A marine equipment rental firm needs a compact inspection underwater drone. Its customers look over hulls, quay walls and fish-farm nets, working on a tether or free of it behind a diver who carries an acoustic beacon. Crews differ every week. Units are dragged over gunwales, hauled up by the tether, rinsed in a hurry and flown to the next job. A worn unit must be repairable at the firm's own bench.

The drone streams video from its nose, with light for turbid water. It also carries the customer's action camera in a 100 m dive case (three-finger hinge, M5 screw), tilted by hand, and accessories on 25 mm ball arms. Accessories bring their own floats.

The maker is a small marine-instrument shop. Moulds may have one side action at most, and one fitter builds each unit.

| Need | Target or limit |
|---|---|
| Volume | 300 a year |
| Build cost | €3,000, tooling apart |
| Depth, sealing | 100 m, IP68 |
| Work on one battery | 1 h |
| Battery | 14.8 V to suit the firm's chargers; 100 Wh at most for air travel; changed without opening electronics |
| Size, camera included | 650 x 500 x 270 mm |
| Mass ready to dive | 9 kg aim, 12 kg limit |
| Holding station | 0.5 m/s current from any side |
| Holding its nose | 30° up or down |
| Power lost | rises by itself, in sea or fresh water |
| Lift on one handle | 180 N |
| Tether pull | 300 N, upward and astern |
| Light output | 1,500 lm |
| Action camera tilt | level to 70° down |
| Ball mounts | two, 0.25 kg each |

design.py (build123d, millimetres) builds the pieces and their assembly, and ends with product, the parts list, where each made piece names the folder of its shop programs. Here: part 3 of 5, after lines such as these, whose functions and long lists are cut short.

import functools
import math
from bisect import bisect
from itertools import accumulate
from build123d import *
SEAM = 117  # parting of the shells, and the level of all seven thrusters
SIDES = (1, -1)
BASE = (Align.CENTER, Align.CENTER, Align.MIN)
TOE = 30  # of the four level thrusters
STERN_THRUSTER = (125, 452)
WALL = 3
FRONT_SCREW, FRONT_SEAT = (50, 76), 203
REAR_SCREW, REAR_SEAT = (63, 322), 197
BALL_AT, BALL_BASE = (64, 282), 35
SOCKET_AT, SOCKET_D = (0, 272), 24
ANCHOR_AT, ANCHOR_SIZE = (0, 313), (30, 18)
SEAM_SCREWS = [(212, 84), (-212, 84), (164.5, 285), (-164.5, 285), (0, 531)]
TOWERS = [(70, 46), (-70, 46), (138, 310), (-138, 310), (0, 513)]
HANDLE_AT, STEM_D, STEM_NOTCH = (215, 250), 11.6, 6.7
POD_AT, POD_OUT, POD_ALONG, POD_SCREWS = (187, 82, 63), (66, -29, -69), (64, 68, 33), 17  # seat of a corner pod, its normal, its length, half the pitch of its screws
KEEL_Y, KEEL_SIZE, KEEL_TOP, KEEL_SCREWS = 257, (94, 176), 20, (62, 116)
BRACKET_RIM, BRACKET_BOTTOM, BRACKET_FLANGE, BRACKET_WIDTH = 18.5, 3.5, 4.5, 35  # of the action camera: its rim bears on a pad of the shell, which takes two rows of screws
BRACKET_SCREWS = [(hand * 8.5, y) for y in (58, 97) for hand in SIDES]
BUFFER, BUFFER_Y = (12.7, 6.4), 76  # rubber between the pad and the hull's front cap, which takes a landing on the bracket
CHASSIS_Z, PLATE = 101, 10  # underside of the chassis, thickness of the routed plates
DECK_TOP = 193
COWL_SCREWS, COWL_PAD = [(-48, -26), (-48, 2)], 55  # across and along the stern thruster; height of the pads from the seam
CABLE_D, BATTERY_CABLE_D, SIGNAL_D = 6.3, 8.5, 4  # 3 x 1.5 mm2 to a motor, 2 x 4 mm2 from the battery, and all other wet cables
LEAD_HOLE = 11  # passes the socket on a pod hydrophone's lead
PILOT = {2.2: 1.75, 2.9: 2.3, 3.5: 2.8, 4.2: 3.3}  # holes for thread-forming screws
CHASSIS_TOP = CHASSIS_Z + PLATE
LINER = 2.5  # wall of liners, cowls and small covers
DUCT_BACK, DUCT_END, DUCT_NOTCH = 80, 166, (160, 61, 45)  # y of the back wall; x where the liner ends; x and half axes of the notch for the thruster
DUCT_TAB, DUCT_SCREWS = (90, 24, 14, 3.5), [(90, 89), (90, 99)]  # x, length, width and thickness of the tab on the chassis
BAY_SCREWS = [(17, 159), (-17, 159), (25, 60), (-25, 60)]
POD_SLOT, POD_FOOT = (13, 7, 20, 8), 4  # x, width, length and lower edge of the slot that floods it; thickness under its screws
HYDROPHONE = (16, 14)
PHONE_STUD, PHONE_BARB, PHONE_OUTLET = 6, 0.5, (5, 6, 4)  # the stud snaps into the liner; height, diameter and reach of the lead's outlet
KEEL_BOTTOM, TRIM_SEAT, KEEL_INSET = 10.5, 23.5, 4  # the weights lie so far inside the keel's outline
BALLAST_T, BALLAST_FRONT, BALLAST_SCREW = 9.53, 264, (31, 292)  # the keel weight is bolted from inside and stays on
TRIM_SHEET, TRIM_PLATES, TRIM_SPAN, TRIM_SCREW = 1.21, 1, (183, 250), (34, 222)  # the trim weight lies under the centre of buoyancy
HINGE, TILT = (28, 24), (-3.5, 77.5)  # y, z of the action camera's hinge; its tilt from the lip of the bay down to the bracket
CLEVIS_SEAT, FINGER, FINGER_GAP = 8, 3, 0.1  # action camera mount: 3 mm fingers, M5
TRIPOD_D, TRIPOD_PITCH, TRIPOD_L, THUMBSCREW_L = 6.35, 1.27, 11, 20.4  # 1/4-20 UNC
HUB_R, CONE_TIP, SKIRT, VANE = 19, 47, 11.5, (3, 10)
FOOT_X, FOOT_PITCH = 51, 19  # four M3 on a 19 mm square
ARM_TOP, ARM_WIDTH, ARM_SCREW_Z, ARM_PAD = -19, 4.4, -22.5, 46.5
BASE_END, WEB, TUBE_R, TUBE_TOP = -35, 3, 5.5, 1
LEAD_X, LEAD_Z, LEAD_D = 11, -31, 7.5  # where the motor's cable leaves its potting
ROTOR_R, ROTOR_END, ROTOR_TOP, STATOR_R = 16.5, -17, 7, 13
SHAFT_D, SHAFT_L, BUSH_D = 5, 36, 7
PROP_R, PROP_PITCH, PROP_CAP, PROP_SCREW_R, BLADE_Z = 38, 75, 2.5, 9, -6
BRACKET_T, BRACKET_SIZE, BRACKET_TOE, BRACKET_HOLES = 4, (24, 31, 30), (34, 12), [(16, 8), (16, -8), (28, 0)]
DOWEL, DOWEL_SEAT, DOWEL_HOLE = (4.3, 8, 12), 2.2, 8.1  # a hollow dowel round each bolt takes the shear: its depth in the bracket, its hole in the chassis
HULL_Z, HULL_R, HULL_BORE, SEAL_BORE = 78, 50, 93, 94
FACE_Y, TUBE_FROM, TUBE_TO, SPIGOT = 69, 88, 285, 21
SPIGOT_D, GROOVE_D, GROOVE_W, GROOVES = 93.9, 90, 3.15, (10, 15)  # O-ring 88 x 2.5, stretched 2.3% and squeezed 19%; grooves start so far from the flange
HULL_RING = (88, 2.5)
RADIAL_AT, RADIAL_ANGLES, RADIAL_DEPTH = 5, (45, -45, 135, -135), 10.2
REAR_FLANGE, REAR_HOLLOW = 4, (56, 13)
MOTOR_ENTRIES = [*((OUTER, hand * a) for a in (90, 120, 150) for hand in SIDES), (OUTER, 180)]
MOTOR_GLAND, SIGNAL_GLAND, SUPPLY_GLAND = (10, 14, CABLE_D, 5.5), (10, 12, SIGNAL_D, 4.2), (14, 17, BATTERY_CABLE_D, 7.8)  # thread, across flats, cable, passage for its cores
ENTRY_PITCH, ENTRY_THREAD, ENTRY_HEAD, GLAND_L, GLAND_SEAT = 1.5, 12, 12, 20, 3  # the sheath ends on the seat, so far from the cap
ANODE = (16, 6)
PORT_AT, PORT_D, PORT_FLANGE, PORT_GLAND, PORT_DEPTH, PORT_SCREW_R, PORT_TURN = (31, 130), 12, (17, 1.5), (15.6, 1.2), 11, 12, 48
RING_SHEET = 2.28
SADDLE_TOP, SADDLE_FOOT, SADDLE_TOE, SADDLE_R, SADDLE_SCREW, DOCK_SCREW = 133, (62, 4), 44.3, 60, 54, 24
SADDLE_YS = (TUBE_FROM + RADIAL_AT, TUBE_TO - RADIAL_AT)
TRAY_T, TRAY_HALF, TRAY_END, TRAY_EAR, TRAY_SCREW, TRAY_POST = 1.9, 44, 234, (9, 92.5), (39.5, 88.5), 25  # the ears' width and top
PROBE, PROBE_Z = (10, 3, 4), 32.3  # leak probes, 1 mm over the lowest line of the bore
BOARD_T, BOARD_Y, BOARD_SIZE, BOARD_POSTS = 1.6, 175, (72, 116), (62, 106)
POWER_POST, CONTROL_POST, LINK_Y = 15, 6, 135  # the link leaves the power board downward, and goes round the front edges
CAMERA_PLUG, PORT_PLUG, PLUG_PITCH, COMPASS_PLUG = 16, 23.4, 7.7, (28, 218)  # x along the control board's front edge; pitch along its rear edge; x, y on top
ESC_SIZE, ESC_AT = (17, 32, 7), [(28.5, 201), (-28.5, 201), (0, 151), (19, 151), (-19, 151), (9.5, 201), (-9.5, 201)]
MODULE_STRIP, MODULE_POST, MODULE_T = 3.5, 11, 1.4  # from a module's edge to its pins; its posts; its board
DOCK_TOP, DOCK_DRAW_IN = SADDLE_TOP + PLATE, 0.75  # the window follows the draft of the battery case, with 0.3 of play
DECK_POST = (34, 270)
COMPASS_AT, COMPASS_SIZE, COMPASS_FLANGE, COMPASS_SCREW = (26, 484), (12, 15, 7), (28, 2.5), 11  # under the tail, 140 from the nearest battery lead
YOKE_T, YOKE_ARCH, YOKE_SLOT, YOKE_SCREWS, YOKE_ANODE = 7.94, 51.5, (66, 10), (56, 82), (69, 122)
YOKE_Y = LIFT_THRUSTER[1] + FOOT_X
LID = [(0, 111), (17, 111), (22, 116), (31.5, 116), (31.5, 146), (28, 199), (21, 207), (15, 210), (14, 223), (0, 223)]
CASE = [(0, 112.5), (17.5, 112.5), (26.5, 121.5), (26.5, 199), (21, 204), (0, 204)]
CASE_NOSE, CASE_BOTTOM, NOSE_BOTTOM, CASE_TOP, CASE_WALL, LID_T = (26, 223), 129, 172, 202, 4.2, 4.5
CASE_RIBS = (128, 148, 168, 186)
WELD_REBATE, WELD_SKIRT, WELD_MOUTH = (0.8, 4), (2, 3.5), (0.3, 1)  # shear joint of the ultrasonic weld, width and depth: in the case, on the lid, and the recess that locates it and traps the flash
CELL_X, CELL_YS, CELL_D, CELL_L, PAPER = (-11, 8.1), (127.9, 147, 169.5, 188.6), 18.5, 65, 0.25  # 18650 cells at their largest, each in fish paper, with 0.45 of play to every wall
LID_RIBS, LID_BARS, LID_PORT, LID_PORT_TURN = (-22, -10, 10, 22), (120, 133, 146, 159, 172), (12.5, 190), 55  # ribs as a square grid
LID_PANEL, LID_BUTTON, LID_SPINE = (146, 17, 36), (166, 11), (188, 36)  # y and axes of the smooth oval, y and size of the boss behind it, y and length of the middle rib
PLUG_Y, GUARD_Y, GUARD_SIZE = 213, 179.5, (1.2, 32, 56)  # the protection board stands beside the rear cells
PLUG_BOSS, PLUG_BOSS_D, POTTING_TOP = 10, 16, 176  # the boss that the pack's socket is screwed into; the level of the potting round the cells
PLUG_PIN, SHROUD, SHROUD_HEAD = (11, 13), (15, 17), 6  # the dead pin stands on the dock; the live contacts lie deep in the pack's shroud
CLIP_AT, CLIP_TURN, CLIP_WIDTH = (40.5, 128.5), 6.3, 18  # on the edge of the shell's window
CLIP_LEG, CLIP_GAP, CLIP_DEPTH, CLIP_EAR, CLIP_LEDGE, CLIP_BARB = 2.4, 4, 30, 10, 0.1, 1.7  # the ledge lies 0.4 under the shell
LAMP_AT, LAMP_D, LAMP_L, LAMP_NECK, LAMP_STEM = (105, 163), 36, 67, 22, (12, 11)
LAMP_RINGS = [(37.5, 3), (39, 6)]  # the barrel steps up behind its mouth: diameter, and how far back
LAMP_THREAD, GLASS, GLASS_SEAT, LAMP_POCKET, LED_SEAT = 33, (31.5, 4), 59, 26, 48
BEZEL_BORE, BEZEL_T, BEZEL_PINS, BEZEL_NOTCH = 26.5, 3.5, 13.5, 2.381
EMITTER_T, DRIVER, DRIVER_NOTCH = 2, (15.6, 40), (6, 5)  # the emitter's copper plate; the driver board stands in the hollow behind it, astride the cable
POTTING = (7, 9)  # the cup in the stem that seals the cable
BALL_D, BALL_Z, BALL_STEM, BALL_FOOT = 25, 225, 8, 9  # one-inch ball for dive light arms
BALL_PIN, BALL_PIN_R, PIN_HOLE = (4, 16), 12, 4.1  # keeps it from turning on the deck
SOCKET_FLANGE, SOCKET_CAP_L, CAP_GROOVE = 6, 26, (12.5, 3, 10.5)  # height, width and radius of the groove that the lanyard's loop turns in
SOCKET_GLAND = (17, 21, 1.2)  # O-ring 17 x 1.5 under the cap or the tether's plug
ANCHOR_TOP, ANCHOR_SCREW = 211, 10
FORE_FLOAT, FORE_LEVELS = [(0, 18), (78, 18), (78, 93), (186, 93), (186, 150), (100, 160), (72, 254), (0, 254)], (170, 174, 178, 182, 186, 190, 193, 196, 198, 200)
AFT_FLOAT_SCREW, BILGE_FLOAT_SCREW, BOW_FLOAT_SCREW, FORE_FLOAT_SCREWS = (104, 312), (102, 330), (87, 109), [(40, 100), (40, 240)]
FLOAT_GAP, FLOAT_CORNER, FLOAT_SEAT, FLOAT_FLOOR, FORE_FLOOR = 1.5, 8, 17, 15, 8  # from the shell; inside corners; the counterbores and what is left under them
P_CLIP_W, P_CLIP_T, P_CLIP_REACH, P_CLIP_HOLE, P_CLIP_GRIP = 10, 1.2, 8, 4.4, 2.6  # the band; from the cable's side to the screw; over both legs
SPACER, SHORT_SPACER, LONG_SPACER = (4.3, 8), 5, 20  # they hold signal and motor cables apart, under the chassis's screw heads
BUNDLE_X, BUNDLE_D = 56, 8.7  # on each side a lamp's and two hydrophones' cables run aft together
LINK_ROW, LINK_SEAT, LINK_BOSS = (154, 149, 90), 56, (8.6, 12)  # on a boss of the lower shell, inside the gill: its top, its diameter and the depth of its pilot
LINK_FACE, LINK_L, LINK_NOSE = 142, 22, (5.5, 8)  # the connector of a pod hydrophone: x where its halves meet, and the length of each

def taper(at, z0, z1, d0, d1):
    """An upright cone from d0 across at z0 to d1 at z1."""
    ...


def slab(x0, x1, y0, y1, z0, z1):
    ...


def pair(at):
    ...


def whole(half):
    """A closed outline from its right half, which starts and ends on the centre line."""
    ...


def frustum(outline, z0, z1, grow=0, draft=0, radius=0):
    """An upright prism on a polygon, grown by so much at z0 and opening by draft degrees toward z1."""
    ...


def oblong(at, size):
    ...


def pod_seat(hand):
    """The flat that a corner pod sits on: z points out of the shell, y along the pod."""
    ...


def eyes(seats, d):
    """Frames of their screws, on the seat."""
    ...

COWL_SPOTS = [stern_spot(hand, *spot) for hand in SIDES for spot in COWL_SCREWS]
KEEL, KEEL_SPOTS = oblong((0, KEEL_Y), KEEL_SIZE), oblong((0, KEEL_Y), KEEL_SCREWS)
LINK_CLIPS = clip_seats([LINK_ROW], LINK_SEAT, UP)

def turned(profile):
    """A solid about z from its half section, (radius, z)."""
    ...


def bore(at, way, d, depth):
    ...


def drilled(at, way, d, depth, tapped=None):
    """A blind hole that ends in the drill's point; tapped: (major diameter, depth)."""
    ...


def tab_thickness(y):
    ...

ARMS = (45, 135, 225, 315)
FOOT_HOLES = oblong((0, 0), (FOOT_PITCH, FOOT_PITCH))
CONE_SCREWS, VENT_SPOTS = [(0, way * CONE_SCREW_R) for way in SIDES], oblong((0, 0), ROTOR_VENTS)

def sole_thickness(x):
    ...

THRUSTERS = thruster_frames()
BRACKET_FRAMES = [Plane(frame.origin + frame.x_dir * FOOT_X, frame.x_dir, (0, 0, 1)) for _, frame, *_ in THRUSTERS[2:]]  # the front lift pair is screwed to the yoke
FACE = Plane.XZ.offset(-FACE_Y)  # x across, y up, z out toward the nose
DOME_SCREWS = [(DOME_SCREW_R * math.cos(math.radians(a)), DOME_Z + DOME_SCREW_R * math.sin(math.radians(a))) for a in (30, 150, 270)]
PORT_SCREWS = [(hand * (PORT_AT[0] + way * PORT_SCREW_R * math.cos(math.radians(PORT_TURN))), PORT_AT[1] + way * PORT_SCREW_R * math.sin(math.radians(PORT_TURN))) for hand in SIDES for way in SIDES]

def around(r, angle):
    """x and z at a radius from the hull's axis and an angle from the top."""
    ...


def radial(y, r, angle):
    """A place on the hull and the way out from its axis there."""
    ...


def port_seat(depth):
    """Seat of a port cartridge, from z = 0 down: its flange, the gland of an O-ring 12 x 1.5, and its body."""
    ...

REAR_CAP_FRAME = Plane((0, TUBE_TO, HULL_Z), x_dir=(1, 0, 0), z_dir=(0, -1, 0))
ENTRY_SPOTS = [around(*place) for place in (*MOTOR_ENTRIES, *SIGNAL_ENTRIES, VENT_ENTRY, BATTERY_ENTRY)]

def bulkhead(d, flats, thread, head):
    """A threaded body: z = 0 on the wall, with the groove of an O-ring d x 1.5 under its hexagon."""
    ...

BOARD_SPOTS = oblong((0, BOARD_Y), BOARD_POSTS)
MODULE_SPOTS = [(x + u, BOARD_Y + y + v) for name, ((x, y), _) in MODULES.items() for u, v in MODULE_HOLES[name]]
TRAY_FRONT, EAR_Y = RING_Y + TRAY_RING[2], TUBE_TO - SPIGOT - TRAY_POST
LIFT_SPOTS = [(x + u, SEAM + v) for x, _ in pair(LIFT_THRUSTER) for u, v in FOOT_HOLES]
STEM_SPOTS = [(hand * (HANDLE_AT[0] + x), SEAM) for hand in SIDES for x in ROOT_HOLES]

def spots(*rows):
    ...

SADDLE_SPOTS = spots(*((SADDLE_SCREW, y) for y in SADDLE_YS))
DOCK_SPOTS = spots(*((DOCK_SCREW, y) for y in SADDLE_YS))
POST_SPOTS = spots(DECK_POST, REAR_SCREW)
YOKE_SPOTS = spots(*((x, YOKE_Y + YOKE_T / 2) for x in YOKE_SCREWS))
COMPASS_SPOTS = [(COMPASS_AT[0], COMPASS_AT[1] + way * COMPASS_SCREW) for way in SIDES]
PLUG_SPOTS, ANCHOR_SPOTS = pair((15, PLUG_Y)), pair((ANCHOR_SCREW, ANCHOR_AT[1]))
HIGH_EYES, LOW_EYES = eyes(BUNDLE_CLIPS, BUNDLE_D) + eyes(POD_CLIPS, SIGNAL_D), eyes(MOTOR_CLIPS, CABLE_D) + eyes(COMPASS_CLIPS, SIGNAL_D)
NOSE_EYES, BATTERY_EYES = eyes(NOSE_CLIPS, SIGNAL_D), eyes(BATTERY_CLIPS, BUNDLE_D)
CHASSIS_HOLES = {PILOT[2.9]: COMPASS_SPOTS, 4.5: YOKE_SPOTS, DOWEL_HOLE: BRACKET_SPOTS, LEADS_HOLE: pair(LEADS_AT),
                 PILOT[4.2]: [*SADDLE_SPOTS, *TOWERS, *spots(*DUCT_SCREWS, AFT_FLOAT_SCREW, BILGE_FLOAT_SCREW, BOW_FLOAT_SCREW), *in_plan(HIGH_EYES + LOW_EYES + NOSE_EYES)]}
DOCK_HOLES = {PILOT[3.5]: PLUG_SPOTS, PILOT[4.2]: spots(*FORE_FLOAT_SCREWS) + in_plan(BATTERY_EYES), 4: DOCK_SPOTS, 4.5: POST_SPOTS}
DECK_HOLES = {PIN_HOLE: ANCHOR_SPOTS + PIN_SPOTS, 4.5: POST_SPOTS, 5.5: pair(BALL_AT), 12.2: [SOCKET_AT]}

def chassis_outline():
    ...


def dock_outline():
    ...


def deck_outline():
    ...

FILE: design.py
def routed(outline, holes):
    with BuildPart() as plate:
        extrude(outline, amount=PLATE, dir=(0, 0, 1))
        for d, places in holes.items():
            with Locations(*((x, y, PLATE) for x, y in places)):
                Hole(d / 2)
    return plate.part


def make_chassis():
    return routed(chassis_outline(), CHASSIS_HOLES)


def make_battery_dock():
    return routed(dock_outline(), DOCK_HOLES)


def make_deck():
    return routed(deck_outline(), DECK_HOLES)


# ======== Battery
LID_TOP = CASE_TOP + LID_T
LID_SEAT, LID_BOSS = LID_TOP + 2.5, CASE_TOP - 2
LID_SCREWS = [(hand * (LID_PORT[0] + way * PORT_SCREW_R * math.cos(math.radians(LID_PORT_TURN))), LID_PORT[1] - way * PORT_SCREW_R * math.sin(math.radians(LID_PORT_TURN))) for hand in SIDES for way in SIDES]


NOSE_PLAN = oblong((0, (190 + CASE_NOSE[1]) / 2), (CASE_NOSE[0], CASE_NOSE[1] - 190))


def inside_rim(inset, z0, z1, draft=-1):
    """Two plugs that together follow the case's outline, so far inside it at z0."""
    return [frustum(outline, z0, z1, -inset, draft, 2 + CASE_WALL - inset) for outline in (whole(CASE), NOSE_PLAN)]


def battery_case_forms(bite=0):
    """As welded, or as moulded with so much more on the wall of the rebate."""
    seam = CASE_WALL - WELD_REBATE[0]
    with BuildPart() as outside:
        add([frustum(whole(CASE), CASE_TOP, CASE_BOTTOM, draft=-1, radius=4), frustum(NOSE_PLAN, CASE_TOP, NOSE_BOTTOM + PLUG_BOSS - CASE_WALL, draft=-1, radius=5)])
        add(taper((0, PLUG_Y), NOSE_BOTTOM, NOSE_BOTTOM + PLUG_BOSS - 1, PLUG_BOSS_D, PLUG_BOSS_D + 0.3))
        add([frustum(oblong((x, y), (6, 2.6)), CASE_TOP, DOCK_TOP, draft=-0.5) for y in CASE_RIBS for x in (26, -26)])  # stiffen the walls and stand on the dock
        add(taper((0, PLUG_Y), NOSE_BOTTOM - 1, NOSE_BOTTOM + PLUG_BOSS + 1, 8.2, 7.9), mode=Mode.SUBTRACT)
    with BuildPart() as room:
        add([frustum(whole(CASE), CASE_TOP + 1, CASE_BOTTOM + 4, -CASE_WALL, -1, 2), frustum(NOSE_PLAN, CASE_TOP + 1, NOSE_BOTTOM + PLUG_BOSS, -CASE_WALL, -1, 2)])
        add(inside_rim(seam + bite, CASE_TOP + 1, CASE_TOP - WELD_REBATE[1]))
        add(inside_rim(seam - WELD_MOUTH[0], CASE_TOP + 1, CASE_TOP - WELD_MOUTH[1]))
        add(frustum(oblong((0, (CELL_YS[1] + CELL_YS[2]) / 2), (50, 2.6)), CASE_BOTTOM + 3, CASE_TOP - 4.5, draft=-0.5), mode=Mode.SUBTRACT)  # props the long walls against 10 bar
    return outside.part, room.part


PLUG_THREAD = (Vector(0, PLUG_Y, NOSE_BOTTOM), Vector(0, 0, 1), 8.5, PLUG_BOSS + 4, (10, PLUG_BOSS + 3))


def make_battery_case():
    outside, room = battery_case_forms()
    with BuildPart() as case:
        add(outside)
        add([room, drilled(*PLUG_THREAD)], mode=Mode.SUBTRACT)
    return case.part


CLIP_FRAMES = [Pos(hand * CLIP_AT[0], CLIP_AT[1], CASE_TOP) * Rot(0, 0, 90 - hand * (90 + CLIP_TURN)) for hand in SIDES]


def clip_span():
    """The width of a clip, drafted both ways from the parting."""
    half = CLIP_WIDTH / 2
    with BuildPart() as span:
        with BuildSketch(Plane.YZ):
            Polygon(*whole([(0, -CLIP_DEPTH - 1), (half - 0.5, -CLIP_DEPTH - 1), (half, 0), (half - 0.3, CLIP_EAR + 1), (0, CLIP_EAR + 1)]), align=None)
        extrude(amount=20, both=True)
    return span.part


def lid_clip():
    """A hairpin spring, x outboard from the window's edge, on which its ear lies. Its barb catches under the shell; finger and thumb squeeze both ears and lift the pack by them."""
    near, far, back, floor, lean = -CLIP_LEG, -CLIP_LEG - CLIP_GAP, -2 * CLIP_LEG - CLIP_GAP, CLIP_LEG - CLIP_DEPTH, 0.5
    with BuildPart() as clip:
        with BuildSketch(Plane.XZ) as section:
            Polygon((back - 4, 0), (back, 0), (back + lean, -CLIP_DEPTH), (-lean, -CLIP_DEPTH), (-0.1, -6), (CLIP_BARB, -1), (CLIP_BARB, CLIP_LEDGE), (0, CLIP_LEDGE),
                    (-0.15, CLIP_EAR), (near + 0.2, CLIP_EAR), (near - lean, floor), (far + lean, floor), (far - 0.1, LID_T), (back - 4, LID_T), align=None)
            fillet(section.vertices().group_by(Axis.Y)[0], 3.6)
            fillet([v for v in section.vertices() if abs(v.Y - floor) < 0.01], 1.3)
            fillet(section.vertices().group_by(Axis.Y)[-1], 0.8)
        extrude(amount=CLIP_WIDTH, both=True)
        add(clip_span(), mode=Mode.INTERSECT)
    return clip.part


def lid_skirt(bite):
    """It melts into the rebate from its bevelled edge on. The sea presses the case's wall onto it."""
    (thick, deep), seam, bevel = WELD_SKIRT, CASE_WALL - WELD_REBATE[0], 0.4
    with BuildPart() as skirt:
        add(inside_rim(seam - bite, CASE_TOP + 1, CASE_TOP - deep + bevel))
        extrude(skirt.faces().sort_by(Axis.Z)[0], amount=bevel, taper=45)
        add(inside_rim(seam + thick, CASE_TOP + 1, CASE_TOP - deep, 1), mode=Mode.SUBTRACT)
    return skirt.part


def battery_lid_form(bite=0):
    """As welded, or as moulded with so much more on its skirt."""
    with BuildPart() as ribs:
        add([frustum(oblong((x, LID_BARS[2]), (2.4, 56)), LID_TOP - 1, LID_TOP + 5, draft=-2) for x in LID_RIBS])
        add([frustum(oblong((0, y), (58, 2.2)), LID_TOP - 1, LID_TOP + 5, draft=-2) for y in LID_BARS])
        with BuildSketch(Plane.XY.offset(LID_TOP - 1)):
            with Locations((0, LID_PANEL[0])):
                Ellipse(LID_PANEL[1] / 2, LID_PANEL[2] / 2)
        extrude(amount=2.6)
        add([taper((0, LID_BUTTON[0]), LID_TOP - 1, LID_TOP + 1.6, LID_BUTTON[1], LID_BUTTON[1] - 0.4), frustum(oblong((0, LID_SPINE[0]), (2, LID_SPINE[1])), LID_TOP - 1, LID_TOP + 2.5, draft=-2)])
        add(bore((0, 100, LID_TOP + 4 - 150), (0, 1, 0), 300, 120), mode=Mode.INTERSECT)
    with BuildPart() as lid:
        add(frustum(whole(LID), CASE_TOP, LID_TOP, draft=-2, radius=2.5))
        add([ribs.part, frustum(oblong((0, 217), (22, 3)), LID_TOP - 1, LID_TOP + 3, draft=-2), frustum(oblong((0, 114.5), (28, 2.4)), LID_TOP - 1, LID_TOP + 3, draft=-2)])
        add(lid_skirt(bite))
        add([frame * lid_clip() for frame in CLIP_FRAMES])
        add([*(taper(at, CASE_TOP + 1, LID_BOSS + 1, 18.4, 18) for at in pair(LID_PORT)), *(taper(at, CASE_TOP + 1, LID_BOSS, 6, 5.6) for at in LID_SCREWS)])
        add([*(taper(at, LID_TOP - 1, LID_SEAT, 21.2, 21) for at in pair(LID_PORT)), *(taper(at, LID_TOP - 1, LID_SEAT, 7.6, 7.4) for at in LID_SCREWS)])
        add([*(Pos(*at, LID_SEAT) * port_seat(10) for at in pair(LID_PORT)), *(taper(at, LID_SEAT + 1, LID_BOSS + 1.2, PILOT[2.9], PILOT[2.9]) for at in LID_SCREWS)], mode=Mode.SUBTRACT)
    return lid.part


def make_battery_lid():
    return battery_lid_form()


CELL_SPOTS, CELL_Z = [(x, y) for x in CELL_X for y in CELL_YS], CASE_BOTTOM + 4.3


def make_cell_pack():
    """Eight 18650 cells, four in series by two, with their welded nickel strips."""
    floor, middle = CASE_BOTTOM + 4, sum(CELL_X) / 2
    with BuildPart() as pack:
        add([taper(at, CELL_Z, CELL_Z + CELL_L, CELL_D, CELL_D) for at in CELL_SPOTS])
        for z, rows in ((floor, ((0, 1), (2, 3))), (CELL_Z + CELL_L, ((0, 0), (1, 2), (3, 3)))):
            add([slab(middle - 13, middle + 13, CELL_YS[a] - 4, CELL_YS[b] + 4, z, z + 0.3) for a, b in rows])
    return pack.part


GUARD = Pos(CELL_X[1] + (CELL_D + GUARD_SIZE[0]) / 2 + 2 * PAPER, GUARD_Y, CASE_BOTTOM + 8)


def make_cell_wrap():
    """Fish paper round and between four cells, from their middle."""
    pitch = CELL_X[1] - CELL_X[0]
    with BuildPart() as wrap:
        with BuildSketch():
            Rectangle(pitch + 3, pitch + 3)
            Rectangle(pitch - 3, pitch - 3, mode=Mode.SUBTRACT)
            with GridLocations(pitch, pitch, 2, 2):
                Circle(CELL_D / 2 + PAPER)
                Circle(CELL_D / 2, mode=Mode.SUBTRACT)
        extrude(amount=CELL_L)
    return wrap.part


def make_cell_potting(ys):
    """Poured round four cells, to lead their heat to the walls."""
    floor, middle = CASE_BOTTOM + 4, sum(CELL_X) / 2
    with BuildPart() as potting:
        add((battery_case_forms()[1] & slab(-30, 30, 100, 230, floor, POTTING_TOP)).solids().sort_by_distance((0, ys[0], floor))[0])
        add([*(taper((x, y), floor - 1, CASE_TOP, CELL_D + 2 * PAPER, CELL_D + 2 * PAPER) for x in CELL_X for y in ys), slab(middle - 13, middle + 13, ys[0] - 4, ys[1] + 4, floor - 1, CASE_TOP),
             GUARD * slab(-GUARD_SIZE[0] / 2 - PAPER - 0.5, 2, -GUARD_SIZE[1] / 2, GUARD_SIZE[1] / 2, 0, GUARD_SIZE[2])], mode=Mode.SUBTRACT)
    return max(potting.solids(), key=lambda solid: solid.volume)


def make_protection_board():
    with BuildPart() as board:
        Box(*GUARD_SIZE, align=BASE)
        with Locations(*((1.2, y, z) for y in (-8, 4) for z in (8, 30))):
            Box(1.4, 8, 16, align=BASE)
    return board.part


def make_board_insulator():
    with BuildPart() as sheet:  # fish paper on the protection board's back
        Box(PAPER, *GUARD_SIZE[1:], align=BASE)
    return sheet.part


def make_battery_socket():
    """z down from the nose of the case. It is coaxial, so it mates however the thread stops; its pilot contact makes last and breaks first."""
    (d, tall), r, deep = SHROUD, PLUG_PIN[0] / 2 + 0.1, PLUG_PIN[1] + 0.3
    with BuildPart() as socket:
        add([bulkhead(SIGNAL_GLAND[0], d, PLUG_BOSS, SHROUD_HEAD), taper((0, 0), SHROUD_HEAD, tall, d - 0.4, d - 0.4)])
        add(turned([(0, tall - deep), (r, tall - deep), (r, tall - 1), (r + 1, tall), (0, tall)]), mode=Mode.SUBTRACT)
    return socket.part


SUPPLY_Z = P_CLIP_T + BUNDLE_D / 2  # of the battery's cable over the dock


def make_battery_plug():
    shoulder, r = NOSE_BOTTOM - SHROUD[1] - 0.2 - DOCK_TOP, PLUG_PIN[0] / 2
    with BuildPart() as plug:  # z = 0 on the dock; the cable leaves aft
        with BuildSketch():
            SlotOverall(40, 12)
            with Locations((15, 0), (-15, 0)):
                Circle(2, mode=Mode.SUBTRACT)
        extrude(amount=4)
        add([turned([(0, 0), (8, 0), (8, shoulder), (r, shoulder), (r, shoulder + PLUG_PIN[1] - 1), (r - 0.8, shoulder + PLUG_PIN[1]), (0, shoulder + PLUG_PIN[1])]),
             bore((0, 0, SUPPLY_Z), (0, 1, 0), BATTERY_CABLE_D + 2, 14)])
    return plug.part

# ======== Lamps and deck fittings
def lamp_outside():
    """From the mouth back to the seat."""
    radii = [LAMP_D / 2, *(d / 2 for d, _ in LAMP_RINGS)]
    steps = [point for r, (d, back) in zip(radii, LAMP_RINGS) for point in ((r, LAMP_L - back), (d / 2, LAMP_L - back - 0.5))]
    return [(LAMP_D / 2 - 0.5, LAMP_L), (LAMP_D / 2, LAMP_L - 0.5), *steps, (radii[-1], LED_SEAT - 4), (LAMP_NECK / 2, LED_SEAT - 11), (LAMP_NECK / 2, 0)]


def lamp_inside():
    """From the mouth down: thread, its relief, the seat of the glass, the gland of an O-ring 26 x 1.5, the seat of the emitter."""
    r = LAMP_THREAD / 2
    return [(r, LAMP_L), (r, GLASS_SEAT + 2), (r + 0.15, GLASS_SEAT + 2), (r + 0.15, GLASS_SEAT), (14.8, GLASS_SEAT), (14.8, GLASS_SEAT - 1.2), (LAMP_POCKET / 2, GLASS_SEAT - 1.2), (LAMP_POCKET / 2, LED_SEAT)]


LAMP_HOLLOW, LAMP_LEAD, STEM_RELIEF = (16, 6), 4.2, (10.4, 2)


def make_lamp_body():
    (d, length), (relief, wide), (cup, deep) = LAMP_STEM, STEM_RELIEF, POTTING
    with BuildPart() as body:
        add(turned([*lamp_outside(), (relief / 2, 0), (relief / 2, -wide), (d / 2, -wide), (d / 2, -length + 0.8), (d / 2 - 0.8, -length), (cup / 2, -length), (cup / 2, deep - length),
                    (LAMP_LEAD / 2, deep - length), (LAMP_LEAD / 2, LAMP_HOLLOW[1]), (LAMP_HOLLOW[0] / 2, LAMP_HOLLOW[1]), (LAMP_HOLLOW[0] / 2, LED_SEAT), *lamp_inside()[::-1]]))
    return body.part


BEZEL_NOTCHES, NOTCH_DEPTH = [tuple(Vector(BEZEL_PINS, 0).rotate(Axis.Z, a))[:2] for a in (30, 120, 210, 300)], 2


def make_lamp_bezel():
    with BuildPart() as bezel:  # M33 x 1, turned by a pin spanner
        add(turned([(BEZEL_BORE / 2, 0), (LAMP_THREAD / 2, 0), (LAMP_THREAD / 2, BEZEL_T), (BEZEL_BORE / 2 + 0.3, BEZEL_T), (BEZEL_BORE / 2, BEZEL_T - 0.3)]))
        add([taper(at, BEZEL_T + 1, BEZEL_T - NOTCH_DEPTH, BEZEL_NOTCH, BEZEL_NOTCH) for at in BEZEL_NOTCHES], mode=Mode.SUBTRACT)
    return bezel.part


def make_lamp_glass():
    with BuildPart() as glass:
        Cylinder(GLASS[0] / 2, GLASS[1], align=BASE)
    return glass.part


def make_lamp_board():
    with BuildPart() as board:
        with BuildSketch() as outline:
            Rectangle(*DRIVER)
            with Locations((0, -DRIVER[1] / 2)):
                Rectangle(DRIVER_NOTCH[0], 2 * DRIVER_NOTCH[1], mode=Mode.SUBTRACT)
            fillet(outline.vertices(), 1)
        extrude(amount=BOARD_T)
    return board.part


EMITTER_LEAD, DRIVER_PADS = 6.5, (-11.5, 17.5)  # from the emitter's middle to its two wires; y of the pads for the cable and for those wires on the driver


def make_emitter():
    with BuildPart() as emitter:
        Cylinder(LAMP_POCKET / 2 - 0.3, EMITTER_T, align=BASE)
        with Locations((0, 0, EMITTER_T)):
            Box(5, 5, 0.8, align=BASE)
            Sphere(2.3, arc_size1=0, align=BASE)
        add([taper((0, way * EMITTER_LEAD), -1, EMITTER_T + 1, 1.6, 1.6) for way in SIDES], mode=Mode.SUBTRACT)
    return emitter.part


def make_reflector():
    tall, r = GLASS_SEAT - LED_SEAT - EMITTER_T - 0.3, LAMP_POCKET / 2 - 0.05
    with BuildPart() as reflector:
        add(turned([(4, 0), (4.8, 0), (5.2, 3.7), (r, tall - 2.5), (r, tall), (r - 0.6, tall), (4.4, 4.2)]))
    return reflector.part


BALL_GROOVE, BALL_THREAD = (1.85, 1), (4.2, 12, 10.5)  # width and depth, for the O-ring 23 x 1.5 that an arm's clamp grips; drill, its depth and the depth of the M5 thread
BALL_CENTRE, BALL_BLENDS, BALL_CHAMFER = BALL_Z - DECK_TOP, (2.5, 5), 2  # radii under the ball and on the foot


BALL_PIN_HOLE = (Vector(0, BALL_PIN_R, 0), Vector(0, 0, 1), PIN_HOLE, BALL_PIN[1] - PLATE + 0.3)


def make_ball_mount():
    (wide, deep), stem, r = BALL_GROOVE, BALL_STEM / 2, BALL_D / 2
    with BuildPart() as mount:
        with BuildSketch(Plane.XZ) as section:
            with Locations((0, BALL_CENTRE)):
                Circle(r)
            Rectangle(BALL_STEM, BALL_CENTRE, align=BASE[1:])
            Rectangle(BALL_BASE, BALL_FOOT, align=BASE[1:])
            split(bisect_by=Plane.YZ)
            for z, radius in zip((BALL_CENTRE - r, BALL_FOOT), BALL_BLENDS):
                fillet(section.vertices().sort_by_distance((stem, z))[0], radius)
            chamfer(section.vertices().sort_by_distance((BALL_BASE / 2, BALL_FOOT))[0], BALL_CHAMFER)
            with Locations((r, BALL_CENTRE)):
                Rectangle(2 * deep, wide, mode=Mode.SUBTRACT)
        revolve(axis=Axis.Z)
        add([drilled((0, 0, 0), (0, 0, 1), *BALL_THREAD[:2], (5, BALL_THREAD[2])), drilled(*BALL_PIN_HOLE)], mode=Mode.SUBTRACT)
    return mount.part


def make_ball_pin():
    with BuildPart() as pin:  # ISO 2338
        Cylinder(BALL_PIN[0] / 2, BALL_PIN[1], align=BASE)
        chamfer(pin.edges().filter_by(GeomType.CIRCLE), 0.4)
    return pin.part


def make_tether_socket():
    with BuildPart() as socket:  # z = 0 on the deck: M12 x 1 below, M16 x 1.5 for the plug or its cap
        add(turned([(0, -18), (5.4, -18), (6, -17.4), (6, 0), (SOCKET_D / 2 - 0.2, 0), (SOCKET_D / 2 - 0.2, SOCKET_FLANGE), (8, SOCKET_FLANGE), (8, SOCKET_FLANGE + 8.2), (7.2, SOCKET_FLANGE + 9),
                    (5, SOCKET_FLANGE + 9), (5, SOCKET_FLANGE), (0, SOCKET_FLANGE)]))
        add(make_ring(*SOCKET_GLAND[:2], SOCKET_FLANGE - SOCKET_GLAND[2], SOCKET_FLANGE + 1), mode=Mode.SUBTRACT)
    return socket.part


CAP_CROWN, CAP_THREAD = 10, (14.5, 14, 11.5)  # radius of the crown's edge; drill, its depth and the depth of the M16 x 1.5 thread


def make_socket_cap():
    z, wide, r = CAP_GROOVE
    with BuildPart() as cap:
        Cylinder(SOCKET_D / 2, SOCKET_CAP_L, align=BASE)
        fillet(cap.edges().sort_by(Axis.Z)[-1], CAP_CROWN)
        add([drilled((0, 0, 0), (0, 0, 1), *CAP_THREAD[:2], (16, CAP_THREAD[2])), make_ring(2 * r, SOCKET_D + 2, z, z + wide)], mode=Mode.SUBTRACT)
    return cap.part


def make_anchor():
    """The tether's strain line and the cap's lanyard are tied to its ring."""
    tall = ANCHOR_TOP - DECK_TOP
    with BuildPart() as anchor:
        add(frustum(oblong((0, 0), ANCHOR_SIZE), 0, tall, radius=1))
        chamfer(anchor.edges().group_by(Axis.Z)[-1], 0.8)
        add(slab(-6.5, 6.5, -6, 6, 3, tall + 1), mode=Mode.SUBTRACT)
        with Locations((0, 0, tall - 4)):
            Torus(5, 2.5, rotation=(0, 90, 0))
        add([taper(at, -1, 11, PILOT[3.5], PILOT[3.5]) for at in pair((ANCHOR_SCREW, 0))], mode=Mode.SUBTRACT)
    return anchor.part


def make_hydrophone():
    with BuildPart() as phone:  # a piezo ring potted in polyurethane
        Cylinder(HYDROPHONE[0] / 2, HYDROPHONE[1], align=BASE)
        fillet(phone.edges().sort_by(Axis.Z)[-1], 4)
        add(taper((0, 0), 0, -WALL, LEAD_HOLE - 0.2, LEAD_HOLE - 0.6))
    return phone.part


def make_nose_hydrophone():
    """The same ring with a barbed stud; its lead leaves toward x."""
    r, stud, (z, d, out), under = HYDROPHONE[0] / 2, PHONE_STUD / 2 - 0.05, PHONE_OUTLET, -LINER - 0.3
    with BuildPart() as phone:
        add(turned([(0, under - 1.2), (stud - 0.15, under - 1.2), (stud + PHONE_BARB, under), (stud, under), (stud, 0), (r - 2, 0), (r, 1), (r, HYDROPHONE[1]), (0, HYDROPHONE[1])]))
        fillet(phone.edges().sort_by(Axis.Z)[-1], 4)
        add(bore((0, 0, z), (1, 0, 0), d, r + out))
    return phone.part


def link_nose(play=0):
    """With its key, from the face where the halves meet into the socket."""
    d, length = LINK_NOSE
    return taper((0, 0), 0, -length - play, d + play, d + play) + slab(0, d / 2 + 0.6 + play, -0.6 - play, 0.6 + play, 0, -length / 2 - play)


def link_body():
    r = BUNDLE_D / 2
    return turned([(0, 0), (r, 0), (r, LINK_L - 4), (SIGNAL_D / 2 + 0.8, LINK_L), (0, LINK_L)])


def make_link_socket():
    with BuildPart() as socket:
        add(Rot(180, 0, 0) * link_body())
        add(link_nose(0.08), mode=Mode.SUBTRACT)
    return socket.part


def make_link_plug():
    """It latches when pushed home, and lets go when its sleeve is pulled."""
    with BuildPart() as plug:
        add([link_body(), link_nose()])
    return plug.part


def make_compass():
    """z down from the chassis."""
    with BuildPart() as compass:
        with BuildSketch():
            RectangleRounded(COMPASS_SIZE[0], COMPASS_FLANGE[0], 3)
            with Locations((0, COMPASS_SCREW), (0, -COMPASS_SCREW)):
                Circle(1.6, mode=Mode.SUBTRACT)
        extrude(amount=COMPASS_FLANGE[1])
        Box(*COMPASS_SIZE, align=BASE)
    return compass.part


# ======== Action camera, in the frame of its hinge
CASE_FRONT, CASE_SIZE, CASE_MIDDLE, LENS_AT, FILTER = -14, (72, 36, 57), 38.5, (16.5, 46), (47, 50)
LATCH = (58, 22, 2.5)  # lies on top of the case and hooks over its door
ACTION_FACE = Plane.XZ.offset(-CASE_FRONT)


def fingers(xs, root):
    with BuildPart() as comb:
        for x in xs:
            with BuildSketch(Plane.YZ.offset(x - FINGER / 2)):
                Circle(7.5)
                with Locations((0, root / 2)):
                    Rectangle(15, abs(root))
                Circle(2.6, mode=Mode.SUBTRACT)
            extrude(amount=FINGER)
    return comb.part


def make_clevis():
    step, foot = 2 * (FINGER + FINGER_GAP), CLEVIS_SEAT - HINGE[1]
    with BuildPart() as clevis:
        add([fingers((-step, 0, step), -9), slab(-step - FINGER / 2, step + FINGER / 2, -9, 7.5, foot, -8.2)])
        add(bore((step + FINGER / 2, 0, 0), (1, 0, 0), 9, 5))
        add([bore((step + FINGER / 2 - 0.1, 0, 0), (1, 0, 0), 5, 6), taper((0, 0), foot - 1, foot + 7.2, TRIPOD_D, TRIPOD_D)], mode=Mode.SUBTRACT)
    return clevis.part


def make_tripod_screw():
    r = TRIPOD_D / 2
    with BuildPart() as screw:
        add(turned([(0, -TRIPOD_L), (r - 0.7, -TRIPOD_L), (r, 0.7 - TRIPOD_L), (r, 0), (5.5, 0), (5.5, 0.8), (4.6, 2), (2.6, 3), (0, 3)]))
        with BuildSketch(Plane.XY.offset(3)):
            RegularPolygon(2, 6, major_radius=False)
        extrude(amount=-2.2, mode=Mode.SUBTRACT)
    return screw.part


def make_thumbscrew():
    with BuildPart() as screw:  # M5
        add(turned([(0, -THUMBSCREW_L), (2.5, -THUMBSCREW_L), (2.5, 0), (4.5, 0), (4.5, 18), (6, 26), (6, 37), (0, 37)]))
        with BuildSketch(Plane.XY.offset(20)):
            Circle(4)
        with BuildSketch(Plane.XY.offset(29)):
            Ellipse(9.5, 5)
        with BuildSketch(Plane.XY.offset(36.5)):
            Ellipse(10, 5)
        loft(ruled=True)
    return screw.part


def door_bead():
    """The rim by which the door catches in the case."""
    width, deep, tall = CASE_SIZE
    with BuildPart() as bead:
        with BuildSketch(ACTION_FACE.offset(2.5 - deep)):
            with Locations((0, CASE_MIDDLE)):
                RectangleRounded(width - 5.6, tall - 6.6, 7.7)
        extrude(amount=-1.2)
    return bead.part


def make_dive_case():
    width, deep, tall = CASE_SIZE
    with BuildPart() as case:
        with BuildSketch(ACTION_FACE):
            with Locations((0, CASE_MIDDLE)):
                RectangleRounded(width, tall, 10)
        extrude(amount=-deep)
        fillet(case.edges().group_by(Axis.Y)[0], 3)
        with BuildSketch(ACTION_FACE.offset(-4)):
            with Locations(LENS_AT):
                RectangleRounded(FILTER[0] - 5, FILTER[1] - 8, 7)
        extrude(amount=10)
        add([fingers((-FINGER - FINGER_GAP, FINGER + FINGER_GAP), 11), slab(-26, 26, -10, 14, 8.5, 11), bore((-width / 2 - 3.5, 2, 30), (1, 0, 0), 11, 5)])
        with BuildSketch(ACTION_FACE.offset(-3)):
            with Locations((0, CASE_MIDDLE)):
                RectangleRounded(width - 7, tall - 8, 7)
        extrude(amount=-deep, mode=Mode.SUBTRACT)
        add(door_bead(), mode=Mode.SUBTRACT)
    return case.part


def make_case_door():
    width, deep, tall = CASE_SIZE
    with BuildPart() as door:
        with BuildSketch(ACTION_FACE.offset(3 - deep)):
            with Locations((0, CASE_MIDDLE)):
                RectangleRounded(width - 7, tall - 8, 7)
        extrude(amount=-3)
        add(door_bead())
    return door.part


def make_case_latch():
    (width, length, t), back, top = LATCH, CASE_FRONT + CASE_SIZE[1], CASE_MIDDLE + CASE_SIZE[2] / 2
    with BuildPart() as latch:
        with BuildSketch(Plane.YZ) as section:
            Polygon((back - length, top), (back, top), (back, top - 7), (back + t, top - 7), (back + t, top + t), (back - length + t, top + t), align=None)
            fillet(section.vertices().sort_by_distance((back + t, top + t))[0], t)
        extrude(amount=width / 2, both=True)
    return latch.part


def make_action_camera():
    width, deep, tall = CASE_SIZE
    with BuildPart() as camera:
        with BuildSketch(ACTION_FACE.offset(-7)):
            with Locations((0, CASE_MIDDLE)):
                RectangleRounded(width - 7.2, tall - 8.2, 7)
        extrude(amount=-deep + 10.1)
        with BuildSketch(ACTION_FACE.offset(-7)):
            with Locations((LENS_AT[0] - 1, LENS_AT[1] - 0.5)):
                RectangleRounded(31, 32, 6)
        extrude(amount=3.9)
        with BuildSketch(ACTION_FACE.offset(-7)):
            with Locations((-17, 42)):
                Rectangle(16, 19)
        extrude(amount=-0.6, mode=Mode.SUBTRACT)
        add(bore((LENS_AT[0], CASE_FRONT + 2, LENS_AT[1]), (0, 1, 0), 18, 2.5), mode=Mode.SUBTRACT)
    return camera.part


def make_filter_frame():
    with BuildPart() as frame:
        with BuildSketch(ACTION_FACE.offset(1)):
            with Locations(LENS_AT):
                RectangleRounded(*FILTER, 11)
                RectangleRounded(FILTER[0] - 5.04, FILTER[1] - 8.04, 6.98, mode=Mode.SUBTRACT)  # 0.04 tight on lens port and pane
        extrude(amount=8)
    return frame.part


def make_red_filter():
    with BuildPart() as pane:
        with BuildSketch(ACTION_FACE.offset(6)):
            with Locations(LENS_AT):
                RectangleRounded(FILTER[0] - 5, FILTER[1] - 8, 7)
        extrude(amount=2)
    return pane.part


# ======== Standard parts
@functools.cache
def make_screw(name):
    kind, size = name.split()
    d, length = map(float, size.lstrip("M").split("x"))
    r, key = d / 2, {3: 2.5, 4: 3, 5: 4, 6: 5}.get(d, 0)
    shank = [(0, -length), (0.1 * d, -length), (r, 0.8 * d - length)] if kind == "TAPPING" else [(0, -length), (0.38 * d, -length), (r, 0.12 * d - length)]
    if kind == "ISO4762":
        wide, tall = {3: 5.5, 4: 7, 5: 8.5, 6: 10}[d] / 2, d
        head = [(wide, 0), (wide, 0.9 * tall), (0.9 * wide, tall)]
    elif kind == "ISO7380":
        wide, tall, key = 0.95 * d, 0.55 * d, {3: 2, 4: 2.5, 5: 3}[d]
        head = [(wide, 0), (wide, 0.15 * tall), (0.91 * wide, 0.4 * tall), (0.7 * wide, 0.76 * tall), (0.41 * wide, tall)]
    elif kind == "ISO4026":
        tall, key, head = 0, 1.5, []
    else:
        wide, tall, key = (0.95 * d, 0.83 * d, 0) if kind == "TAPPING" else {2.5: (2.5, 2.1, 0), 3: (2.8, 2.4, 0)}[d]
        head = [(wide, 0), (wide, 0.58 * tall), (0.65 * wide, tall)]
    with BuildPart() as screw:
        add(turned([*shank, (r, 0), *head, (0, tall)]))
        with BuildSketch(Plane.XY.offset(tall)):
            if key:
                RegularPolygon(key / 2, 6, major_radius=False)
            else:
                Rectangle(d, 0.22 * d)
                Rectangle(0.22 * d, d)
        extrude(amount=-0.4 * d, mode=Mode.SUBTRACT)
    return screw.part


@functools.cache
def make_o_ring(inner, cord):
    with BuildPart() as ring:
        Torus((inner + cord) / 2, cord / 2)
    return ring.part


def make_hull_ring():
    """As it lies stretched in its groove."""
    inner, cord = HULL_RING
    return make_o_ring(GROOVE_D, cord * math.sqrt((inner + cord) / (GROOVE_D + cord)))


def make_p_clip(d):
    """Drawn closed: z = 0 under its lower leg, the cable along y, the screw toward x."""
    t, end = P_CLIP_T, d / 2 + P_CLIP_REACH + P_CLIP_W / 2
    r, bend, upper = (d + t) / 2, 1 + t / 2, P_CLIP_GRIP - t / 2
    fall = math.asin((r + t / 2 - upper - bend) / (r + bend))
    knee = (r + bend) * math.cos(fall)
    with BuildPart() as clip:
        with BuildLine(Plane.XZ) as path:
            Line((end, t / 2), (0, t / 2))
            CenterArc((0, r + t / 2), r, -90, -270 - math.degrees(fall))
            CenterArc((knee, upper + bend), bend, 180 - math.degrees(fall), 90 + math.degrees(fall))
            Line((knee, upper), (end, upper))
        with BuildSketch(Plane((end, 0, t / 2), (0, 1, 0), (-1, 0, 0))):
            Rectangle(P_CLIP_W, t)
        sweep(path=path.line)
        add(taper((d / 2 + P_CLIP_REACH, 0), -1, P_CLIP_GRIP + 1, P_CLIP_HOLE, P_CLIP_HOLE), mode=Mode.SUBTRACT)
        fillet(clip.edges().filter_by(Axis.Z).group_by(Axis.X)[-1], 0.4 * P_CLIP_W)
    return clip.part


def make_standoff(d, flats, length, stud=0):
    """Hexagonal, from z = 0 up; with a stud below, or tapped at both ends."""
    with BuildPart() as post:
        with BuildSketch():
            RegularPolygon(flats / 2, 6, major_radius=False)
        extrude(amount=length)
        add(taper((0, 0), length + 1, max(length - 14, 1) if stud else -1, d, d), mode=Mode.SUBTRACT)
        if stud:
            add(taper((0, 0), 0, -stud, d, d))
    return post.part


def make_thin_nut():
    with BuildPart() as nut:  # ISO 4035 M12 x 1
        with BuildSketch():
            RegularPolygon(9, 6, major_radius=False)
            Circle(6, mode=Mode.SUBTRACT)
        extrude(amount=6)
    return nut.part


def make_dowel():
    inner, outer, length = DOWEL
    with BuildPart() as dowel:
        add(taper((0, 0), -length, 0, outer, outer))
        chamfer(dowel.edges().sort_by(Axis.Z)[0], 0.5)
        Hole(inner / 2)
    return dowel.part


def make_lock_nut():
    with BuildPart() as nut:  # ISO 10511 M4
        with BuildSketch():
            RegularPolygon(3.5, 6, major_radius=False)
        extrude(amount=3.2)
        add(taper((0, 0), 3.2, 5, 6.6, 5.6))
        Cylinder(2, 12, mode=Mode.SUBTRACT)
    return nut.part


def make_spacer(length):
    bore_d, d = SPACER
    with BuildPart() as sleeve:
        Cylinder(d / 2, length, align=BASE)
        chamfer(sleeve.edges().filter_by(GeomType.CIRCLE), 0.2)
        Cylinder(bore_d / 2, length, align=BASE, mode=Mode.SUBTRACT)
    return sleeve.part


def make_buffer():
    with BuildPart() as buffer:
        Cylinder(BUFFER[0] / 2, BUFFER[1], align=BASE)
        fillet(buffer.edges().sort_by(Axis.Z)[-1], 1)
    return buffer.part


def make_ring(inner, outer, z0, z1):
    with BuildPart() as ring:
        add(turned([(inner / 2, z0), (outer / 2, z0), (outer / 2, z1), (inner / 2, z1)]))
    return ring.part


# ======== Places
FLIP = Rot(180, 0, 0)
ORIGIN = Location()


def facing(at, way):
    return Location(Plane(at, z_dir=way))


def on_top(places, z):
    return [Pos(x, y, z) for x, y in places]


def beneath(places, z):
    return [Pos(x, y, z) * FLIP for x, y in places]


def each(frames, places):
    return [frame * place for frame in frames for place in places]


NOZZLES = [Location(frame) for _, frame, *_ in THRUSTERS]
MOTORS = [Location(Plane(frame.origin, lead, frame.z_dir)) for _, frame, lead, *_ in THRUSTERS]
ROTORS = [Location(frame) * Rot(0, 0, angle) for _, frame, _, _, angle in THRUSTERS]
HANDS = [hand for *_, hand, _ in THRUSTERS]
BRACKETS = [Location(frame) for frame in BRACKET_FRAMES]
CONES = each(MOTORS, [Pos(0, 0, BASE_END) * FLIP])
COLLARS = each(MOTORS, [Pos(0, 0, ARM_TOP - WEB - 7.2) * Rot(0, 0, 180)])  # 0.3 of end float
COWLS = [Pos(hand * STERN_THRUSTER[0], STERN_THRUSTER[1], SEAM) * Rot(0, 0, hand * TOE) * Rot(0, 90 - 90 * hand, 0) for hand in SIDES]
PODS = [Location(pod_seat(hand)) * Rot(0, 0, 90 + 90 * hand) for hand in SIDES]
HANDLES = on_top(pair(HANDLE_AT), SEAM)
NOSE = Location(FACE)
PORTS = [*(NOSE * Pos(*at) * Rot(0, 0, hand * PORT_TURN) for hand, at in zip(SIDES, pair(PORT_AT))),
         *(Pos(*at, LID_SEAT) * Rot(0, 0, -hand * LID_PORT_TURN) for hand, at in zip(SIDES, pair(LID_PORT)))]
ENTRY_Y = TUBE_TO + REAR_FLANGE
ENTRIES = [Pos(x, ENTRY_Y, z) * Rot(-90, 0, 0) for x, z in ENTRY_SPOTS]
MOTOR_GLANDS, SIGNAL_GLANDS, (VENT, SUPPLY) = ENTRIES[:len(MOTOR_ENTRIES)], ENTRIES[len(MOTOR_ENTRIES):-2], ENTRIES[-2:]
PACK_SOCKET = Pos(0, PLUG_Y, NOSE_BOTTOM) * FLIP
LINK_Z = LINK_SEAT + P_CLIP_T + BUNDLE_D / 2
LINKS = [facing((hand * LINK_FACE, LINK_ROW[1], LINK_Z), (-hand, 0, 0)) for hand in SIDES]
PROBES = [Pos(0, y, PROBE_Z) for y in (TRAY_FRONT + PROBE[1] / 2, TUBE_TO - SPIGOT - PROBE[1] / 2)]
ANODES = [*(facing(*radial(y, HULL_R, a)) for y in SADDLE_YS for a in RADIAL_ANGLES[2:]), *(facing((x, YOKE_Y + YOKE_T, z), (0, 1, 0)) for x, z in pair(YOKE_ANODE))]
HULL_ENDS = [facing((0, TUBE_FROM, HULL_Z), (0, 1, 0)), Location(REAR_CAP_FRAME)]
LAMPS = [NOSE * Pos(x, z, FACE_Y - DUCT_BACK) for x, z in pair(LAMP_AT)]
DRIVER_Z = LAMP_HOLLOW[1] + DRIVER[1] / 2
ACTION = Pos(0, *HINGE)
POWER_Z, CONTROL_Z = HULL_Z - POWER_POST - BOARD_T, HULL_Z + TRAY_T + CONTROL_POST
DECK_Z = DECK_TOP - PLATE
FLOAT_SEATS = [*on_top(pair(AFT_FLOAT_SCREW), CHASSIS_TOP + FLOAT_FLOOR), *on_top(spots(*FORE_FLOAT_SCREWS), FORE_LEVELS[0] + FORE_FLOOR),
               *beneath(spots(BILGE_FLOAT_SCREW, BOW_FLOAT_SCREW), CHASSIS_Z - FLOAT_FLOOR)]
DECK_FLOATS = [ORIGIN, Pos(0, 0, DOCK_TOP + DECK_Z) * Rot(0, 180, 0)]
BALLAST_SEATS = on_top(pair(BALLAST_SCREW), TRIM_SEAT + WALL)
TRIM_BOTTOM = TRIM_SEAT - TRIM_PLATES * TRIM_SHEET
CLIP_TOP = [Pos(0, 0, P_CLIP_GRIP)]

# All screws are A4 stainless; those with a machine thread have a locking patch, and go into aluminium with jointing compound: standard, and the place of each
SCREWS = {
    "Set screw": ("ISO4026 M3x4", each(COLLARS, [facing((SHAFT_D / 2 + 4, 0, 3), (1, 0, 0))])),
    "Propeller screw": ("ISO7380 M3x6", each(ROTORS, on_top(pair((PROP_SCREW_R, 0)), ROTOR_TOP + PROP_CAP))),
    "Cone screw": ("TAPPING 2.2x9.5", each(CONES, on_top(CONE_SCREWS, LINER))),
    "Arm screw": ("TAPPING 2.2x9.5", each(NOZZLES, [Rot(0, 0, a) * facing((ARM_PAD, 0, ARM_SCREW_Z), (1, 0, 0)) for a in ARMS])),
    "Foot screw": ("ISO4762 M3x10", each(NOZZLES[2:], [facing((FOOT_X + BRACKET_T, y, z), (1, 0, 0)) for y, z in FOOT_HOLES])),
    "Lift screw": ("ISO4762 M3x14", [facing((x, YOKE_Y + YOKE_T, z), (0, 1, 0)) for x, z in LIFT_SPOTS]),
    "Bracket screw": ("ISO4762 M4x25", each(BRACKETS, [Pos(x, y, CHASSIS_TOP - SEAM + sole_thickness(x)) for x, y in BRACKET_HOLES])),
    "Face screw": ("ISO7045 M3x8", each([NOSE], on_top(DOME_SCREWS + PORT_SCREWS, RING_SHEET))),
    "Bay screw": ("ISO7045 M3x8", each([NOSE], on_top(BAY_SCREWS, LINER))),
    "Tray screw": ("ISO7045 M3x8", [facing((x, EAR_Y - TRAY_T, z), (0, -1, 0)) for x, z in pair(TRAY_SCREW)]),
    "Board screw": ("ISO7045 M3x6", on_top(BOARD_SPOTS, CONTROL_Z + BOARD_T) + beneath(BOARD_SPOTS, POWER_Z)),
    "Module screw": ("ISO7045 M2.5x6", beneath(MODULE_SPOTS, CONTROL_Z) + on_top(MODULE_SPOTS, CONTROL_Z + BOARD_T + MODULE_POST + MODULE_T)),
    "Upper hull screw": ("ISO4762 M4x20", [facing(*radial(y, SADDLE_R, a)) for y in SADDLE_YS for a in RADIAL_ANGLES[:2]]),
    "Lower hull screw": ("ISO7380 M4x16", each(ANODES[:4], [Pos(0, 0, ANODE[1])])),
    "Anode screw": ("ISO7380 M4x16", each(ANODES[4:], [Pos(0, 0, ANODE[1])])),
    "Saddle screw": ("TAPPING 4.2x13", on_top(SADDLE_SPOTS, CHASSIS_TOP + SADDLE_FOOT[1])),
    "Handle screw": ("ISO4762 M6x20", [facing((x, YOKE_Y + YOKE_T, z), (0, 1, 0)) for x, z in STEM_SPOTS]),
    "Yoke screw": ("ISO4762 M4x20", beneath(YOKE_SPOTS, CHASSIS_Z - 1)),
    "Liner screw": ("TAPPING 4.2x13", [Pos(x, y, CHASSIS_TOP + tab_thickness(y)) for x, y in spots(*DUCT_SCREWS)]),
    "Dock screw": ("TAPPING 3.5x19", on_top(DOCK_SPOTS, DOCK_TOP)),
    "Socket screw": ("TAPPING 3.5x13", on_top(PLUG_SPOTS, DOCK_TOP + 4)),
    "Post screw": ("ISO4762 M4x20", beneath(POST_SPOTS, SADDLE_TOP) + on_top(pair(DECK_POST), DECK_TOP)),
    "Ball screw": ("ISO4762 M5x20", beneath(pair(BALL_AT), DECK_Z - 1)),
    "Anchor screw": ("TAPPING 3.5x19", beneath(ANCHOR_SPOTS, DECK_Z)),
    "Float screw": ("TAPPING 4.2x25", each(FLOAT_SEATS[:2] + FLOAT_SEATS[6:], [Pos(0, 0, 1)])),
    "Long float screw": ("TAPPING 4.2x45", each(FLOAT_SEATS[2:6], [Pos(0, 0, 1)])),
    "Compass screw": ("TAPPING 2.9x13", beneath(COMPASS_SPOTS, CHASSIS_Z - COMPASS_FLANGE[1])),
    "Tower screw": ("TAPPING 4.2x13", beneath(TOWERS, CHASSIS_Z - WALL)),
    "Clip screw": ("TAPPING 4.2x16", each(HIGH_EYES, CLIP_TOP)),
    "Long clip screw": ("TAPPING 4.2x32", each(LOW_EYES, CLIP_TOP)),
    "Short clip screw": ("TAPPING 4.2x9.5", each(BATTERY_EYES + NOSE_EYES + eyes(LINK_CLIPS, BUNDLE_D), CLIP_TOP)),
    "Ballast screw": ("ISO7380 M4x12", each(BALLAST_SEATS, [Pos(0, 0, 1)])),
    "Trim screw": ("ISO7380 M4x8", beneath(pair(TRIM_SCREW), TRIM_BOTTOM)),
    "Keel screw": ("ISO4762 M3x8", beneath(KEEL_SPOTS, KEEL_TOP - 3.5)),
    "Mount screw": ("TAPPING 3.5x13", beneath(BRACKET_SCREWS, BRACKET_RIM - BRACKET_FLANGE)),
    "Cowl screw": ("TAPPING 2.9x9.5", beneath(COWL_SPOTS, SEAM - COWL_PAD - WALL)),
    "Seam screw": ("TAPPING 2.9x13", beneath(SEAM_SCREWS, SEAM - 4)),
    "Front top screw": ("ISO7380 M4x10", on_top(pair(FRONT_SCREW), FRONT_SEAT)),
    "Rear top screw": ("ISO7380 M4x25", on_top(pair(REAR_SCREW), REAR_SEAT)),
    "Pod screw": ("ISO4762 M3x8", each(PODS, on_top([(0, POD_SCREWS), (0, -POD_SCREWS)], POD_FOOT))),
    "Lid screw": ("TAPPING 2.9x9.5", on_top(LID_SCREWS, LID_SEAT + RING_SHEET)),
}


def screws(name):
    standard, places = SCREWS[name]
    return [(place, make_screw(standard)) for place in places]


# ======== Cables
BEND = 3.1  # radius, in diameters
SHEATH_END = ENTRY_Y + GLAND_SEAT  # y where a wet cable's sheath ends in its gland, and its cores go on
ESC_Z = HULL_Z - ESC_SIZE[2] / 2
UNDER_ESC, PLUG_Z, BOARD_FRONT, BOARD_END = 68, CONTROL_Z + BOARD_T + 2.5, BOARD_Y - BOARD_SIZE[1] / 2, BOARD_Y + BOARD_SIZE[1] / 2


def numbers(vector):
    return [round(v, 3) + 0 for v in Vector(vector)]


def cable(d, finish, *corners, hand=1, bend=BEND):
    """Straight runs with a round bend at each corner."""
    corners = [Vector(hand * x, y, z) for x, y, z in corners]
    ways = [(b - a).normalized() for a, b in zip(corners, corners[1:])]
    stops = [(corners[0], ways[0])]
    for corner, before, after in zip(corners[1:], ways, ways[1:]):
        lead = bend * d * math.tan(math.radians(before.get_angle(after)) / 2)
        stops += [(corner - before * lead, before), (corner + after * lead, after)]
    return {"d": d, "finish": finish, "through": [["hull", numbers(at), numbers(way)] for at, way in [*stops, (corners[-1], ways[-1])]]}


def motor_lead(k):
    return tuple((MOTORS[k] * Pos(HUB_R, 0, LEAD_Z)).position)


def lanyard():
    """A loop in the groove of the socket's cap, and the cord from there to the anchor."""
    z, wide, r = CAP_GROOVE
    middle, ways = Vector(*SOCKET_AT, DECK_TOP + SOCKET_FLANGE + z + wide / 2), [Vector(1, 0, 0).rotate(Axis.Z, a) for a in range(45, 406, 45)]
    loop = {"d": 2.5, "finish": "black rubber", "through": [["hull", numbers(middle + way * (r + 1.3)), numbers(way.rotate(Axis.Z, 90))] for way in ways]}
    return loop, cable(2.5, "black rubber", middle + ways[0] * (r + 2), (38, 298, 215), (48, 332, 213), (24, 343, 214), (10, 326, 216), (1.5, 315.5, 212.5), bend=6)


def to_gland(place, y):
    """The straight run from y into the gland at a place on the rear cap."""
    x, z = around(*place)
    return (x, y, z), (x, SHEATH_END, z)


def from_gland(place, y):
    return to_gland(place, y)[::-1]

def in_bundle(angle, *ys):
    """Points on one of the three cables that lie round the bundle's middle."""
    x, z, _ = Vector((BUNDLE_D - SIGNAL_D) / 2, 0).rotate(Axis.Z, angle)
    return [(BUNDLE_X + x, y, CHASSIS_Z - SHORT_SPACER - P_CLIP_T - BUNDLE_D / 2 + z) for y in ys]


def to_front_controller(x):
    face = ESC_AT[2][1] + ESC_SIZE[1] / 2
    return (x, face + 12, UNDER_ESC), (x, face, ESC_Z - 1)


def to_control_board(place, y):
    return (place * PLUG_PITCH, y, PLUG_Z), (place * PLUG_PITCH, BOARD_END, PLUG_Z)
